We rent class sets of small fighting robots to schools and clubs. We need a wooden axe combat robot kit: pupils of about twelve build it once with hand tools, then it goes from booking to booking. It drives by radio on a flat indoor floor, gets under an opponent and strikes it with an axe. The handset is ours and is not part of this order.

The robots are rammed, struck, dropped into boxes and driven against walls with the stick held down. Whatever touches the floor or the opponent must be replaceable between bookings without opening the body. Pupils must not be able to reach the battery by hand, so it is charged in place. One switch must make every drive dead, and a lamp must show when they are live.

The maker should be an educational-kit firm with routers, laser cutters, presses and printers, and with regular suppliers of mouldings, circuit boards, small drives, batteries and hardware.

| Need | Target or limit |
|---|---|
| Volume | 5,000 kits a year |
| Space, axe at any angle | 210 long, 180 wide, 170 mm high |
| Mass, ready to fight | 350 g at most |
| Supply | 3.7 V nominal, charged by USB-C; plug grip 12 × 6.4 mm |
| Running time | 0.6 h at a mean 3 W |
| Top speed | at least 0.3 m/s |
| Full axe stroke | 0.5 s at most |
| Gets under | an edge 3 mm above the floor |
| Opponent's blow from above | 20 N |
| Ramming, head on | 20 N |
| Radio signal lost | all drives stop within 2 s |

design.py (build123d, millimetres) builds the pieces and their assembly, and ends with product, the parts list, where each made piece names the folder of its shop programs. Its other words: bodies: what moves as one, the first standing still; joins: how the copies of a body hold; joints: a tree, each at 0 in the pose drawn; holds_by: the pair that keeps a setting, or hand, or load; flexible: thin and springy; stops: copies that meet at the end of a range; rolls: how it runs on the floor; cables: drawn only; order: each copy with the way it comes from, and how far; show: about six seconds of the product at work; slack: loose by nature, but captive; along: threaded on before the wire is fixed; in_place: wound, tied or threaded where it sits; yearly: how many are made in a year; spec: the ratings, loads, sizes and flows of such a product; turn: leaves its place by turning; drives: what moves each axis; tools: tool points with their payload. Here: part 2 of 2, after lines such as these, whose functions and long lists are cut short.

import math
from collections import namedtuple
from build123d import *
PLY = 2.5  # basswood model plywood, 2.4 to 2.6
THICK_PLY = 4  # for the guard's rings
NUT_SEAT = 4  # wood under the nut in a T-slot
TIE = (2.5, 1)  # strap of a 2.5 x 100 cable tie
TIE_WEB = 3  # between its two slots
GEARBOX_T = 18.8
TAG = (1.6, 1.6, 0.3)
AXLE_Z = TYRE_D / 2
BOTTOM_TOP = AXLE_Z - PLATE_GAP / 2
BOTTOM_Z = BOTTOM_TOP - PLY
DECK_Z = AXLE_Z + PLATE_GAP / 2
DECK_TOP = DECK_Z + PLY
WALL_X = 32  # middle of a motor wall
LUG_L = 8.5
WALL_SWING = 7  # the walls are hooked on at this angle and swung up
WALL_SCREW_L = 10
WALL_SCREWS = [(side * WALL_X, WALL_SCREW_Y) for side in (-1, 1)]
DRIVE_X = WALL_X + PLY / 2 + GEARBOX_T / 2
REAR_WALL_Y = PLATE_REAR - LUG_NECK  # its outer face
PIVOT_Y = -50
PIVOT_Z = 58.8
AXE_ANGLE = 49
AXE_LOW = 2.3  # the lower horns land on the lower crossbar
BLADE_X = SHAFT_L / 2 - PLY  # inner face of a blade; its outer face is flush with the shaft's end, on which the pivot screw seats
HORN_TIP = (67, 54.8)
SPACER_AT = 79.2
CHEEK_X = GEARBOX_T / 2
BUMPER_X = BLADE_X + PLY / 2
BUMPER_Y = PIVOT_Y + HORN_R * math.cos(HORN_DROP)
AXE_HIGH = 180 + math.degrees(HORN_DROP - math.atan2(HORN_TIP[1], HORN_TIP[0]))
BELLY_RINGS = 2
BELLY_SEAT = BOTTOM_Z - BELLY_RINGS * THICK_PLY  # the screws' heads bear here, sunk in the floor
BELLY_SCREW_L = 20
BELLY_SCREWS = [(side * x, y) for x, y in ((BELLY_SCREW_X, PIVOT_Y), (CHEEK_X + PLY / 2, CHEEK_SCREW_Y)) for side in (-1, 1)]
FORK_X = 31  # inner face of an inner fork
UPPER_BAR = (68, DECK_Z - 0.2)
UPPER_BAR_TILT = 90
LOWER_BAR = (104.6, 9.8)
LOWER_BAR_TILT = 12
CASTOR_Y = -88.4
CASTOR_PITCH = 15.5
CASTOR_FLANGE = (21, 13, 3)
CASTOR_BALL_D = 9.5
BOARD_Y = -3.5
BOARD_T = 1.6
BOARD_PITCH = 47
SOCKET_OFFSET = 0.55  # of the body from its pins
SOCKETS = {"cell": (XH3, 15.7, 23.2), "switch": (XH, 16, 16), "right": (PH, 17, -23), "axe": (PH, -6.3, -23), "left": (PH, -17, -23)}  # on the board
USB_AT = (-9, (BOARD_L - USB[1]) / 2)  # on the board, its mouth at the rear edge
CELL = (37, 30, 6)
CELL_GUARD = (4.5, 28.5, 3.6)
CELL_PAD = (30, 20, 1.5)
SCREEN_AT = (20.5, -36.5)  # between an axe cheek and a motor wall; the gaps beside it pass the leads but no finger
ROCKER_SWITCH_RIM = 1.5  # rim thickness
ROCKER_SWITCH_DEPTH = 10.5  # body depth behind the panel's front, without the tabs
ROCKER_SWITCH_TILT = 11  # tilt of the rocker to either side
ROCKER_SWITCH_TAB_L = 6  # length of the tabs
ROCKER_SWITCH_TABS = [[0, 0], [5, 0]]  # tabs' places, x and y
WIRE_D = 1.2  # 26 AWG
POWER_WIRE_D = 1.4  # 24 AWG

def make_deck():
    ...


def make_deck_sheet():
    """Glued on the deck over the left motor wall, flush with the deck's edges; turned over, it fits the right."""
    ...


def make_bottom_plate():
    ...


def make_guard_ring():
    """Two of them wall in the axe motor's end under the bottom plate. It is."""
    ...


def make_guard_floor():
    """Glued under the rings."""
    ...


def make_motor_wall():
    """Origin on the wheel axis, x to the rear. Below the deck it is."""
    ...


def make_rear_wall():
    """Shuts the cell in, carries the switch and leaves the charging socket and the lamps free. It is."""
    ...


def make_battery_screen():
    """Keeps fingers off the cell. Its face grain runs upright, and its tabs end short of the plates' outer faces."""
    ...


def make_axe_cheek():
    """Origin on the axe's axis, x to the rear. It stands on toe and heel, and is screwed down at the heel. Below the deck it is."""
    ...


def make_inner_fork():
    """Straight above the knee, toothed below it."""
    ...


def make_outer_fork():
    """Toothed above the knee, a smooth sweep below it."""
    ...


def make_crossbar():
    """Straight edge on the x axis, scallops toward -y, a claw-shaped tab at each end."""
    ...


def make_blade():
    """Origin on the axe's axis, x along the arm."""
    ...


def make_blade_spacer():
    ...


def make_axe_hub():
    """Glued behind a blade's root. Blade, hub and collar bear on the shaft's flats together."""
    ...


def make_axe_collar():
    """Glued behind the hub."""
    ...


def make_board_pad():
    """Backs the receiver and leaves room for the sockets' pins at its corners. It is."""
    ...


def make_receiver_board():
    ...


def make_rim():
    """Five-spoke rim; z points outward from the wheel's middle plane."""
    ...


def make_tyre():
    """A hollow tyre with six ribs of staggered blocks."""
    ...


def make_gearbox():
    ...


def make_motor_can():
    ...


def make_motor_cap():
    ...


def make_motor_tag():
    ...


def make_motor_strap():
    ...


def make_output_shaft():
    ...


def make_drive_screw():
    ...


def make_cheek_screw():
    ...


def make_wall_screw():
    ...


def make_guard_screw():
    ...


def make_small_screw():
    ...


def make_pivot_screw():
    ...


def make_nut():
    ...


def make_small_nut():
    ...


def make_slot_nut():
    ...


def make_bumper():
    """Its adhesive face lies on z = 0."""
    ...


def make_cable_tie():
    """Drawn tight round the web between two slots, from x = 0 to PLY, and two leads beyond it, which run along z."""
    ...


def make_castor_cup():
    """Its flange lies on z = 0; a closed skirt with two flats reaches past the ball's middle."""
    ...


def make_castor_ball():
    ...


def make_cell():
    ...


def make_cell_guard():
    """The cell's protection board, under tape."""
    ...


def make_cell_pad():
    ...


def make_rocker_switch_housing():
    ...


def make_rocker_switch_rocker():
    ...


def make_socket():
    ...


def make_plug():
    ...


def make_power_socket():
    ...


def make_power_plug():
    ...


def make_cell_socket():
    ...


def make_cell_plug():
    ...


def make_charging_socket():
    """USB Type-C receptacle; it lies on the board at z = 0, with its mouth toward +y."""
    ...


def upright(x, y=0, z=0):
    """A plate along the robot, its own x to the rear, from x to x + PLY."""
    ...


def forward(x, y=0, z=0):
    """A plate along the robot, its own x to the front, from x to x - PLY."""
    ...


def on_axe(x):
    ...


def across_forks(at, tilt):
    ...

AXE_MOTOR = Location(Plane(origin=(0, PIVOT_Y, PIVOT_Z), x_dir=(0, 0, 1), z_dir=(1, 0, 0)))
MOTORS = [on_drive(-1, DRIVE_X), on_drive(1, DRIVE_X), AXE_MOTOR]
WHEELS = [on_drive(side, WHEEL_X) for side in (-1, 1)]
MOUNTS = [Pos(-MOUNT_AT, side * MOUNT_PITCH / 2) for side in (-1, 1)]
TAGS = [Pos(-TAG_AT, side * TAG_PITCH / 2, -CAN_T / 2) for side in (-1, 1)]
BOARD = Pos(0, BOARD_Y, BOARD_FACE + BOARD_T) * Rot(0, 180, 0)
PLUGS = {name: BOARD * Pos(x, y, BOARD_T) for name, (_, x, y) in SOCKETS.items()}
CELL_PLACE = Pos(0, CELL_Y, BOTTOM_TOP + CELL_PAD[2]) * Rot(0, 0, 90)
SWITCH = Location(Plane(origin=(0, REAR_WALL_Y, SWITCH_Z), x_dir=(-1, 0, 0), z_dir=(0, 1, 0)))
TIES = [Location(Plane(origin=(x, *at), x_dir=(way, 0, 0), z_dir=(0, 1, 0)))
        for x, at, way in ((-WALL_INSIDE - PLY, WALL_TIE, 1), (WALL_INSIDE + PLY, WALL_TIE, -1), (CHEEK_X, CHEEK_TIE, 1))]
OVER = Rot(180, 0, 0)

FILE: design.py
if __name__ == "__main__":
    motor_wall, axe_cheek, crossbar, inner_fork, outer_fork = make_motor_wall(), make_axe_cheek(), make_crossbar(), make_inner_fork(), make_outer_fork()
    blade, axe_hub, axe_collar, guard_ring, rim, tyre = make_blade(), make_axe_hub(), make_axe_collar(), make_guard_ring(), make_rim(), make_tyre()
    gearbox, motor_can, motor_cap, motor_tag, motor_strap, output_shaft = make_gearbox(), make_motor_can(), make_motor_cap(), make_motor_tag(), make_motor_strap(), make_output_shaft()
    drive_screw, cheek_screw, small_screw, pivot_screw = make_drive_screw(), make_cheek_screw(), make_small_screw(), make_pivot_screw()
    wall_screw, guard_screw, nut, slot_nut, small_nut = make_wall_screw(), make_guard_screw(), make_nut(), make_slot_nut(), make_small_nut()
    socket, plug, bumper, cable_tie = make_socket(), make_plug(), make_bumper(), make_cable_tie()
    deck_sheet, battery_screen = make_deck_sheet(), make_battery_screen()
    assembly = Compound(children=[
        Pos(0, 0, BOTTOM_Z) * make_bottom_plate(),  # Bottom plate-1
        Pos(0, 0, DECK_Z) * make_deck(),  # Deck-1
        *[Pos(0, 0, DECK_TOP + lift) * Rot(0, turn, 0) * deck_sheet for lift, turn in ((PLY, 180), (0, 0))],  # Deck sheet
        *[upright(side * WALL_X - PLY / 2, 0, AXLE_Z) * motor_wall for side in (-1, 1)],  # Motor wall
        Pos(0, REAR_WALL_Y, AXLE_Z) * Rot(90, 0, 0) * make_rear_wall(),  # Rear wall-1
        *[Pos(side * SCREEN_AT[0], SCREEN_AT[1] + PLY / 2, AXLE_Z) * Rot(90, 0, 0) * battery_screen for side in (-1, 1)],  # Battery screen
        *[upright(x, PIVOT_Y, PIVOT_Z) * axe_cheek for x in (-CHEEK_X - PLY, CHEEK_X)],  # Axe cheek
        *[forward(x) * inner_fork for x in (-FORK_X, FORK_X + PLY)],  # Inner fork
        *[forward(x) * outer_fork for x in (-FORK_X - PLY, FORK_X + 2 * PLY)],  # Outer fork
        across_forks(UPPER_BAR, UPPER_BAR_TILT) * crossbar,  # Crossbar-1
        across_forks(LOWER_BAR, LOWER_BAR_TILT) * crossbar,  # Crossbar-2
        *[Pos(0, 0, BELLY_SEAT + k * THICK_PLY) * guard_ring for k in range(BELLY_RINGS)],  # Guard ring
        Pos(0, 0, BELLY_SEAT - PLY) * make_guard_floor(),  # Guard floor-1
        *[on_axe(x) * axe_collar for x in (2 * PLY - BLADE_X, BLADE_X - PLY)],  # Axe collar
        *[on_axe(x) * axe_hub for x in (PLY - BLADE_X, BLADE_X)],  # Axe hub
        *[on_axe(x) * blade for x in (-BLADE_X, BLADE_X + PLY)],  # Blade
        on_axe(0) * Pos(SPACER_AT, 0, 0) * Rot(0, 90, 0) * make_blade_spacer(),  # Blade spacer-1
        on_axe(-BLADE_X - PLY) * pivot_screw,  # Pivot screw-1
        on_axe(BLADE_X + PLY) * OVER * pivot_screw,  # Pivot screw-2
        *[place * rim for place in WHEELS],  # Rim
        *[place * tyre for place in WHEELS],  # Tyre
        *[place * gearbox for place in MOTORS],  # Gearbox
        *[place * motor_can for place in MOTORS],  # Motor can
        *[place * motor_cap for place in MOTORS],  # Motor cap
        *[place * motor_strap for place in MOTORS],  # Motor strap
        *[place * at * motor_tag for place in MOTORS for at in TAGS],  # Motor tag
        *[place * output_shaft for place in (*MOTORS[:2], on_axe(0))],  # Output shaft
        *[place * at * Pos(0, 0, GEARBOX_T / 2) * drive_screw for place in MOTORS[:2] for at in MOUNTS],  # Drive screw
        *[AXE_MOTOR * at * OVER * Pos(0, 0, CHEEK_X + PLY) * cheek_screw for at in MOUNTS],  # Cheek screw
        *[place * at * OVER * Pos(0, 0, GEARBOX_T / 2 + PLY) * nut for place in MOTORS[:2] for at in MOUNTS],  # Nut
        *[AXE_MOTOR * at * Pos(0, 0, CHEEK_X + PLY) * nut for at in MOUNTS],  # Nut
        *[Pos(*at, BOTTOM_Z) * OVER * wall_screw for at in WALL_SCREWS],  # Wall screw
        *[Pos(*at, BELLY_SEAT) * OVER * guard_screw for at in BELLY_SCREWS],  # Guard screw
        *[Pos(*at, BOTTOM_TOP) * nut for at in BELLY_SCREWS[:2]],  # Nut
        *[Pos(*at, BOTTOM_TOP + NUT_SEAT) * slot_nut for at in WALL_SCREWS + BELLY_SCREWS[2:]],  # Slot nut
        *[Pos(side * BUMPER_X, BUMPER_Y, BOTTOM_TOP) * OVER * bumper for side in (-1, 1)],  # Bumper
        *[place * cable_tie for place in TIES],  # Cable tie
        Pos(0, CASTOR_Y, BOTTOM_Z) * make_castor_cup(),  # Castor cup-1
        Pos(0, CASTOR_Y, CASTOR_BALL_D / 2) * make_castor_ball(),  # Castor ball-1
        *[Pos(side * CASTOR_PITCH / 2, CASTOR_Y, BOTTOM_TOP) * small_screw for side in (-1, 1)],  # Small screw
        *[Pos(side * CASTOR_PITCH / 2, CASTOR_Y, BOTTOM_Z - CASTOR_FLANGE[2]) * OVER * small_nut for side in (-1, 1)],  # Small nut
        Pos(0, BOARD_Y, DECK_Z - PLY) * make_board_pad(),  # Board pad-1
        BOARD * make_receiver_board(),  # Receiver board-1
        *[Pos(0, BOARD_Y + side * BOARD_PITCH / 2, DECK_TOP) * small_screw for side in (-1, 1)],  # Small screw
        *[BOARD * Pos(0, side * BOARD_PITCH / 2, BOARD_T) * small_nut for side in (-1, 1)],  # Small nut
        *[PLUGS[name] * socket for name in ("right", "axe", "left")],  # Socket
        *[PLUGS[name] * plug for name in ("right", "axe", "left")],  # Plug
        PLUGS["switch"] * make_power_socket(),  # Power socket-1
        PLUGS["switch"] * make_power_plug(),  # Power plug-1
        PLUGS["cell"] * make_cell_socket(),  # Cell socket-1
        PLUGS["cell"] * make_cell_plug(),  # Cell plug-1
        BOARD * Pos(*USB_AT, BOARD_T) * make_charging_socket(),  # Charging socket-1
        CELL_PLACE * Pos(0, 0, -CELL_PAD[2]) * make_cell_pad(),  # Cell pad-1
        CELL_PLACE * make_cell(),  # Cell-1
        CELL_PLACE * make_cell_guard(),  # Cell guard-1
        SWITCH * make_rocker_switch_housing(),  # Switch housing-1
        SWITCH * make_rocker_switch_rocker(),  # Switch rocker-1
    ])

GEAR_MOTOR = "yellow TT gear motor with side strap, 48:1, 3-6 V, 1.5 A at stall, 200 rpm, double shaft"
LITHIUM_CELL = "lithium polymer pouch cell 603040, 3.7 V, 600 mAh, 10 C, with protection board, 10k thermistor and three 100 mm leads"
WHEEL = "stock wheel 65 x 25 for the TT motor, yellow five-spoke rim with rubber tyre, socket 5.4 x 3.7"
ROCKER_SWITCH = "rectangular rocker switch 15 x 10.5, cut-out 13.5 x 8.5, 1-pole, 3 A"
CASTOR = "mini ball castor, 9.5 mm steel ball, 15 high, holes 15.5 apart"
WOODEN = ("Bottom plate", "Deck", "Motor wall", "Rear wall", "Axe cheek", "Inner fork", "Outer fork", "Crossbar", "Axe hub", "Axe collar", "Blade", "Blade spacer", "Board pad", "Guard ring", "Guard floor", "Deck sheet", "Battery screen")
STALL_TORQUE = 0.039  # N m on the 2.9 V that reach a stalled motor; 0.08 on 6 V
MOTOR_RATING = {"rated": STALL_TORQUE / 4, "peak": STALL_TORQUE, "speed": 720}


def point(place, *at):
    return list((place * Pos(*at)).position)


def copies(name, *numbers):
    return [f"{name}-{n}" for n in numbers]


def motor_unit(n):
    return [f"{name}-{n}" for name in ("Gearbox", "Motor can", "Motor cap", "Motor strap", "Output shaft")] + copies("Motor tag", 2 * n - 1, 2 * n)


def put(names, way=None, travel=30):
    return {"put": [names] if isinstance(names, str) else names, **({"from": way, "travel": travel} if way else {})}


FORKS = copies("Inner fork", 1, 2) + copies("Outer fork", 1, 2)
ALL_SOCKETS = [*copies("Socket", 1, 2, 3), "Power socket-1", "Cell socket-1", "Charging socket-1"]
ALL_PLUGS = [*copies("Plug", 1, 2, 3), "Power plug-1", "Cell plug-1"]
RIGHT, LEFT, FRONT, REAR, BELOW, ABOVE = [-1, 0, 0], [1, 0, 0], [0, -1, 0], [0, 1, 0], [0, 0, -1], [0, 0, 1]


def pin(socket, n):
    """Where a lead leaves contact n of a plug, and its direction."""
    kind = SOCKETS[socket][0]
    return point(PLUGS[socket], (n - (kind.pins + 1) / 2) * kind.pitch, -SOCKET_OFFSET, kind.mated), BELOW


def tag(motor, n):
    return point(MOTORS[motor] * TAGS[n], 0, 0, -TAG[0])


def lead(colour, *way, d=WIRE_D):
    return {"d": d, "finish": f"{colour} pvc", "through": [["chassis", list(at), list(heading)] for at, heading in way]}


def tied(n, layer):
    """The way of the upper (1) or lower (-1) lead under tie n, toward the front."""
    x, y, z = point(TIES[n], PLY + WIRE_D / 2, 0, 0)
    return [((x, y + end * TIE[0] / 2, z + layer * (TIE_WEB - WIRE_D) / 2), FRONT) for end in (1, -1)]


def drive_leads(socket, motor, side):
    """Through the tie and round the front of the motor wall to the tags; the outer contact feeds the upper tag."""
    low, high = sorted((tag(motor, n) for n in (0, 1)), key=lambda at: at[2])
    inner, outer = sorted((pin(socket, n) for n in (1, 2)), key=lambda end: abs(end[0][0]))
    return [
        lead("black", inner, ((side * 19.5, -25.3, 28), (side * 0.8, 0.1, -0.6)), ((side * 27, -27.2, 23.6), (side * 0.75, -0.6, -0.3)), *tied(motor, -1),
             ((side * 29, -43, 24.5), (side * 0.1, -0.9, 0.4)), (low, (side, -0.3, 0.2))),
        lead("red", outer, ((side * 21, -25.5, 29.5), (side * 0.8, 0.1, -0.6)), ((side * 27, -27.2, 25.4), (side * 0.75, -0.6, -0.3)), *tied(motor, 1),
             ((side * 28.5, -43, 31), (0, -0.6, 0.8)), (high, (side, -0.3, 0.3))),
    ]


def cell_lead(colour, n):
    """From contact n, in a loop of slack beside the cell, to its protection board."""
    start, k = pin("cell", n), n - 2
    x = -18.6 - 1.6 * k
    return lead(colour, start, ((x + 0.5, 11, 26.3), FRONT), ((x, -5, 27.6), FRONT), ((x, -9.5, 23.1), BELOW), ((x, -5, 18.6), REAR), ((x, 13, 19.5), REAR),
                ((-8, 21.6 + 1.6 * k, 21), LEFT), (point(CELL_PLACE, CELL[0] / 2 + CELL_GUARD[0], -1.6 * k, CELL[2] / 2), FRONT), d=POWER_WIRE_D)


# Rails
#   VBAT, 3.0 to 4.2 V, 2.9 A with all motors stalled on a full cell: cell (6 A, protected), plug BT1, resettable fuse F1 (3 A), plug J2, rocker switch,
#     back to J2, all on 24 AWG. Both plugs and the switch bear 3 A. The switch is the isolator: it cuts the drives, and lamp D1 shows that they are live.
#   RAISED, 4.3 V, 0.2 A: step-up converter U4 on VBAT, which works down to 2 V; for the gate driver U2 and the regulator U3.
#   +3V3, 0.2 A: regulator U3, for the 2.4 GHz receiver U1.
#   VBUS, 5 V, 0.5 A: USB-C socket J1 in the rear wall feeds charger U5, which fills the cell in place through F1 in 2.5 hours, with the switch off.
#     The cell's thermistor, on BT1's third contact, stops it outside 0 to 45 C. VBUS also feeds RAISED, so the receiver is paired with the drives dead.
# Loads, 0.9 A each at stall, each on a 4 A MOSFET bridge, through its own resettable fuse (0.75 A, against shorted leads), a 2 A plug and a pair of 26 AWG leads
#   right wheel motor: Q1 to Q5, F2, J3.   left wheel motor: Q6 to Q10, F3, J4.   axe motor: Q11 to Q15, F4, J5.
# U1 turns a bridge off before it reverses it, and ramps it up over 50 ms. It reads the bridges' shunt R11, and switches a motor off once it has stalled
# for 0.5 s, until its button is let go. It switches both wheel motors off once they have drawn over 0.35 A each for 3 s, until the stick is let go.
# Without a signal all stop within 1 s. There are no brakes, encoders, limit switches or fans. No lead crosses a joint.
SWITCH_LEADS = [point(SWITCH, *at, -ROCKER_SWITCH_DEPTH - ROCKER_SWITCH_TAB_L) for at in ROCKER_SWITCH_TABS]
CABLES = [
    cell_lead("red", 1),
    cell_lead("black", 2),
    cell_lead("white", 3),
    lead("red", pin("switch", 1), ((-15.5, 7, 27.6), FRONT), ((-11, 2, 27.6), LEFT), (SWITCH_LEADS[1], REAR), d=POWER_WIRE_D),
    lead("red", pin("switch", 2), ((-17.4, 8.6, 28.6), (0, -0.9, -0.4)), ((-8.7, -1.5, 30.4), LEFT), (SWITCH_LEADS[0], REAR), d=POWER_WIRE_D),
    *drive_leads("right", 0, -1),
    *drive_leads("left", 1, 1),
    lead("red", pin("axe", 1), ((8.6, -27.8, 32.2), (0.7, -0.4, -0.6)), ((13.7, -33.8, 30), (0.1, -0.9, -0.4)), *tied(2, -1), ((20, -54, 26), (0.3, -0.7, -0.7)),
         ((16, -62.5, 20), (-0.9, -0.4, -0.3)), ((5, -63, 18.7), (-1, 0, -0.3)), ((-6, -63, 13), (-0.8, 0.4, -0.4)), (tag(2, 1), (0.2, 1, 0))),
    lead("black", pin("axe", 2), ((6.3, -28, 32.3), (0.6, -0.4, -0.7)), ((13.1, -35.9, 31), (0, -1, -0.2)), *tied(2, 1), ((21.5, -56, 28), (0.3, -0.7, -0.6)),
         ((17, -64, 20.5), (-0.9, -0.3, -0.3)), ((4, -65, 18.3), (-1, 0, -0.1)), ((-8, -64, 14), (-0.8, 0.4, -0.5)), ((-11.4, -55, 12), REAR), (tag(2, 0), (0.8, 0.6, 0))),
]

product = {
    "name": "Plywood axe combat robot",
    "yearly": 5000,
    "pieces": {
        **{name: {"folder": name.lower().replace(" ", "_"), "material": "plywood", "finish": "plywood"} for name in WOODEN},
        "Receiver board": {"folder": "receiver_board", "material": "FR4", "finish": "green"},
        "Rim": {"bought": WHEEL, "material": "ABS", "finish": "yellow plastic", "grams": 10},
        "Tyre": {"bought": WHEEL, "material": "rubber NR", "finish": "black rubber", "grams": 17},
        "Gearbox": {"bought": GEAR_MOTOR, "material": "ABS", "finish": "yellow plastic", "grams": 11},
        "Motor can": {"bought": GEAR_MOTOR, "material": "steel", "finish": "zinc steel", "grams": 15.5},
        "Motor cap": {"bought": GEAR_MOTOR, "material": "PA6", "finish": "black plastic", "grams": 1.4},
        "Motor tag": {"bought": GEAR_MOTOR, "material": "brass", "finish": "brass"},
        "Motor strap": {"bought": GEAR_MOTOR, "material": "PVC", "finish": "#c9d0dc plastic", "grams": 0.5, "flexible": True},
        "Output shaft": {"bought": GEAR_MOTOR, "material": "acetal", "finish": "white plastic", "grams": 1},
        "Drive screw": {"bought": "ISO7045 M3x28"},
        "Cheek screw": {"bought": "ISO7045 M3x30"},
        "Wall screw": {"bought": f"ISO7045 M3x{WALL_SCREW_L}"},
        "Guard screw": {"bought": f"ISO7045 M3x{BELLY_SCREW_L}"},
        "Nut": {"bought": "ISO10511 M3"},
        "Slot nut": {"bought": "ISO4032 M3"},
        "Bumper": {"bought": "FOOT 10x5"},
        "Cable tie": {"bought": "nylon tie, 2.5 wide and 100 long, drawn tight through two slots", "material": "PA66", "finish": "black plastic", "grams": 0.1},
        "Small screw": {"bought": "miniature pan head screw M2 x 10, head 3 x 0.6, cross recess", "material": "steel", "finish": "zinc steel", "grams": 0.25,
                        "threads": [{"male": True, "d": 2, "pitch": 0.4, "from": [0, 0, 0], "to": [0, 0, -10]}]},
        "Small nut": {"bought": "ISO10511 M2"},
        "Pivot screw": {"bought": "washer-head tapping screw PWA 2.3 x 7", "material": "steel", "finish": "zinc steel", "grams": 0.4,
                        "threads": [{"male": True, "d": 2.3, "pitch": -1, "from": [0, 0, 0], "to": [0, 0, -7]}]},
        "Castor cup": {"bought": CASTOR, "material": "acetal", "finish": "white plastic", "grams": 1.7},
        "Castor ball": {"bought": CASTOR, "material": "steel", "finish": "chrome", "grams": 3.5},
        "Cell": {"bought": LITHIUM_CELL, "material": "foil pouch, lithium polymer", "finish": "silver foil", "grams": 14.4},
        "Cell guard": {"bought": LITHIUM_CELL, "material": "circuit board under polyimide tape", "finish": "yellow tape", "grams": 0.75},
        "Cell pad": {"bought": "self-adhesive hook-and-loop pad 30 x 20", "material": "fabric", "finish": "black fabric", "grams": 0.4},
        "Switch housing": {"bought": ROCKER_SWITCH, "material": "PA6", "finish": "black plastic", "grams": 1.4},
        "Switch rocker": {"bought": ROCKER_SWITCH, "material": "PA6", "finish": "red plastic", "grams": 0.5},
        "Socket": {"bought": "JST B2B-PH-K board socket, 2 pins, 2 A", "material": "PA6, tinned brass pins", "finish": "white plastic", "grams": 0.12},
        "Plug": {"bought": "JST PHR-2 crimp plug, 2 contacts, 2 A", "material": "PA6, tinned brass contacts", "finish": "white plastic", "grams": 0.12},
        "Power socket": {"bought": "JST B2B-XH-A board socket, 2 pins, 3 A", "material": "PA6, tinned brass pins", "finish": "white plastic", "grams": 0.25},
        "Power plug": {"bought": "JST XHP-2 crimp plug, 2 contacts, 3 A", "material": "PA6, tinned brass contacts", "finish": "white plastic", "grams": 0.25},
        "Cell socket": {"bought": "JST B3B-XH-A board socket, 3 pins, 3 A", "material": "PA6, tinned brass pins", "finish": "white plastic", "grams": 0.35},
        "Cell plug": {"bought": "JST XHP-3 crimp plug, 3 contacts, 3 A", "material": "PA6, tinned brass contacts", "finish": "white plastic", "grams": 0.35},
        "Charging socket": {"bought": "USB-C board socket USB4125, 6 pins, 3 A", "material": "stainless steel 304", "finish": "nickel", "grams": 0.5},
    },
    "bodies": {
        "chassis": ["Bottom plate-1"],
        "right wheel": ["Output shaft-1", "Rim-1", "Tyre-1"],
        "left wheel": ["Output shaft-2", "Rim-2", "Tyre-2"],
        "axe": ["Output shaft-3", "Blade spacer-1", *[f"{name}-{n}" for name in ("Axe collar", "Axe hub", "Blade", "Pivot screw") for n in (1, 2)]],
        "castor ball": ["Castor ball-1"],
        "rocker": ["Switch rocker-1"],
    },
    "joins": [
        *[[f"Motor wall-{n}", other, "press"] for n in (1, 2) for other in ("Deck-1", "Rear wall-1")],
        *[[f"Slot nut-{n}", plate, "press"] for n, plate in enumerate(copies("Motor wall", 1, 2) + copies("Axe cheek", 1, 2), 1)],
        *[[f"Cable tie-{n}", plate, "tie"] for n, plate in enumerate(copies("Motor wall", 1, 2) + ["Axe cheek-2"], 1)],
        ["Guard floor-1", "Guard ring-1", "glue"],
        ["Guard ring-1", "Guard ring-2", "glue"],
        *[[f"Deck sheet-{n}", "Deck-1", "glue"] for n in (1, 2)],
        *[[f"Battery screen-{n}", "Deck-1", "press"] for n in (1, 2)],
        *[[f"Bumper-{n}", "Bottom plate-1", "glue"] for n in (1, 2)],
        *[[plate, bar, "press"] for plate in FORKS for bar in copies("Crossbar", 1, 2)],
        *[[f"Inner fork-{n}", "Bottom plate-1", "snap"] for n in (1, 2)],  # a shallow ramp on, a steep one off: a firm pull by hand takes the forks off
        *[[f"{name}-{n}", "Output shaft-3", "press"] for name in ("Axe collar", "Axe hub", "Blade") for n in (1, 2)],
        *[[f"{name}-{n}", f"Axe hub-{n}", "glue"] for name in ("Axe collar", "Blade") for n in (1, 2)],  # PVA, on a flatted pin that lines up the holes
        *[[f"Blade-{n}", "Blade spacer-1", "press"] for n in (1, 2)],
        *[[f"Rim-{n}", f"Output shaft-{n}", "press"] for n in (1, 2)],
        *[[socket, "Receiver board-1", "solder"] for socket in ALL_SOCKETS],
        *[[plug, socket, "press"] for plug, socket in zip(ALL_PLUGS, ALL_SOCKETS)],  # held by the contacts and a friction lock
        ["Switch housing-1", "Rear wall-1", "snap"],
        ["Cell pad-1", "Bottom plate-1", "glue"],
        ["Cell pad-1", "Cell-1", "glue"],  # the pad is a hook half and a loop half, which part to free the cell
        ["Cell guard-1", "Cell-1", "glue"],  # welded to the cell's tabs and taped by its maker
    ],
    "joints": [
        {"name": "right wheel", "type": "hinge", "on": "chassis", "moves": "right wheel", "at": [-DRIVE_X, 0, AXLE_Z], "axis": LEFT},
        {"name": "left wheel", "type": "hinge", "on": "chassis", "moves": "left wheel", "at": [DRIVE_X, 0, AXLE_Z], "axis": LEFT},
        {"name": "axe", "type": "hinge", "on": "chassis", "moves": "axe", "at": [0, PIVOT_Y, PIVOT_Z], "axis": RIGHT, "range": [AXE_LOW - AXE_ANGLE, AXE_HIGH - AXE_ANGLE]},
        {"name": "castor", "type": "ball", "on": "chassis", "moves": "castor ball", "at": [0, CASTOR_Y, CASTOR_BALL_D / 2], "axis": ABOVE, "slack": True},
        # A sprung plunger inside the switch holds the rocker at either end
        {"name": "power", "type": "hinge", "on": "chassis", "moves": "rocker", "at": point(SWITCH, 0, 0, ROCKER_SWITCH_RIM / 2), "axis": ABOVE, "range": [0, 2 * ROCKER_SWITCH_TILT], "holds_by": ["Switch housing-1", "Switch rocker-1"]},
    ],
    "stops": [
        {"joint": "axe", "at": AXE_LOW - AXE_ANGLE, "between": ["Blade-1", "Crossbar-2"]},
        {"joint": "axe", "at": AXE_HIGH - AXE_ANGLE, "between": ["Blade-1", "Bumper-1"]},
    ],
    "drives": [{"joint": joint, "by": [f"Gearbox-{n}", f"Output shaft-{n}"], **MOTOR_RATING} for n, joint in enumerate(("right wheel", "left wheel", "axe"), 1)],
    "tools": [{"on": "Blade-1", "at": point(on_axe(-BLADE_X), HORN_TIP[0], -HORN_TIP[1], PLY / 2), "payload_kg": 0}],
    "rolls": {"along": FRONT, "wheels": [["right wheel", "Tyre-1"], ["left wheel", "Tyre-2"]]},
    "cables": CABLES,
    "order": [
        *[{"group": name, "steps": [put(f"Motor wall-{n}"), put(f"Slot nut-{n}", inward, 10), put(motor_unit(n), out), put(copies("Drive screw", 2 * n - 1, 2 * n), out),
                                    put(copies("Nut", 2 * n - 1, 2 * n), inward, 10), {"put": [f"Cable tie-{n}"], "in_place": "tied"}]}
          for n, name, out, inward in ((1, "right drive", RIGHT, LEFT), (2, "left drive", LEFT, RIGHT))],
        {"group": "walls", "steps": [put("Rear wall-1"), put(["Switch housing-1", "Switch rocker-1"], REAR), put("@right drive", RIGHT), put("@left drive", LEFT)]},
        {"group": "axe drive", "steps": [put(motor_unit(3)), put("Axe cheek-1", RIGHT), put("Axe cheek-2", LEFT), put(copies("Cheek screw", 1, 2), RIGHT, 35), put(copies("Nut", 5, 6), LEFT, 10),
                                         put("Slot nut-3", RIGHT, 10), put("Slot nut-4", LEFT, 10), {"put": ["Cable tie-3"], "in_place": "tied"}]},
        {"group": "receiver", "steps": [put("Receiver board-1"), put(ALL_SOCKETS, BELOW, 10)]},
        {"group": "guard", "steps": [put("Guard floor-1"), put("Guard ring-1", ABOVE), put("Guard ring-2", ABOVE)]},
        {"group": "bottom", "steps": [put("Bottom plate-1"), put(["Castor cup-1", "Castor ball-1"], BELOW), put(copies("Small screw", 1, 2), ABOVE), put(copies("Small nut", 1, 2), BELOW),
                                      put("@guard", BELOW), put(copies("Guard screw", 1, 2), BELOW), put(copies("Nut", 7, 8), ABOVE, 15),
                                      put(copies("Bumper", 1, 2), ABOVE), put("Cell pad-1", ABOVE), put(["Cell-1", "Cell guard-1"], ABOVE)]},
        {"group": "forks", "steps": [put("Inner fork-1"), put(copies("Crossbar", 1, 2), LEFT), put("Outer fork-1", RIGHT), put("Inner fork-2", LEFT), put("Outer fork-2", LEFT)]},
        *[{"group": name, "steps": [put(f"Blade-{n}"), put(f"Axe hub-{n}", inward), put(f"Axe collar-{n}", inward)]} for n, name, inward in ((1, "right blade", LEFT), (2, "left blade", RIGHT))],
        put("Deck-1"),
        put(copies("Deck sheet", 1, 2), ABOVE),
        put("Board pad-1", BELOW),
        put("@receiver", BELOW),
        put(copies("Small screw", 3, 4), ABOVE),
        put(copies("Small nut", 3, 4), BELOW),
        {"put": ["@walls"], "turn": {"at": [0, REAR_WALL_Y, DECK_TOP], "axis": LEFT, "angle": WALL_SWING}, "path": [[0, LUG_L, 0], [0, 0, -50]]},
        put("@axe drive", FRONT, 50),
        put(ALL_PLUGS[:-1], BELOW, 10),
        put(copies("Battery screen", 1, 2), BELOW),
        put("Cell plug-1", BELOW, 10),  # its 100 mm leads reach from the bottom group, which waits 50 below
        put("@bottom", BELOW, 50),
        put(copies("Wall screw", 1, 2) + copies("Guard screw", 3, 4), BELOW),
        put("@forks", FRONT, 50),
        put("@left blade", LEFT),
        put("Blade spacer-1", RIGHT),
        put("@right blade", RIGHT),
        put("Pivot screw-1", RIGHT),
        put("Pivot screw-2", LEFT),
        put(["Rim-1", "Tyre-1"], RIGHT),
        put(["Rim-2", "Tyre-2"], LEFT),
    ],
    "show": [
        {"move": {"roll": 120, "axe": 45}, "seconds": 1.5},
        {"move": {"axe": AXE_LOW - AXE_ANGLE}, "seconds": 0.4},
        {"move": {"axe": 45}, "seconds": 0.6},
        {"move": {"axe": AXE_LOW - AXE_ANGLE}, "seconds": 0.4},
        {"move": {"roll": 0, "axe": 0}, "seconds": 1.5},
        {"move": {"axe": AXE_HIGH - AXE_ANGLE}, "seconds": 0.6},
        {"move": {"axe": 0}, "seconds": 1},
    ],
    "spec": {"grams": 300, "volts": 3.7, "watts": 3, "run_hours": 0.6, "loads": [
        {"joint": "axe", "newton_metres": 0.22},  # the rotor's momentum when a blow lands
        {"on": "Deck-1", "newtons": 20},  # an opponent's blow
        {"on": "Outer fork-1", "newtons": 20, "way": REAR},  # ramming
    ]},
}
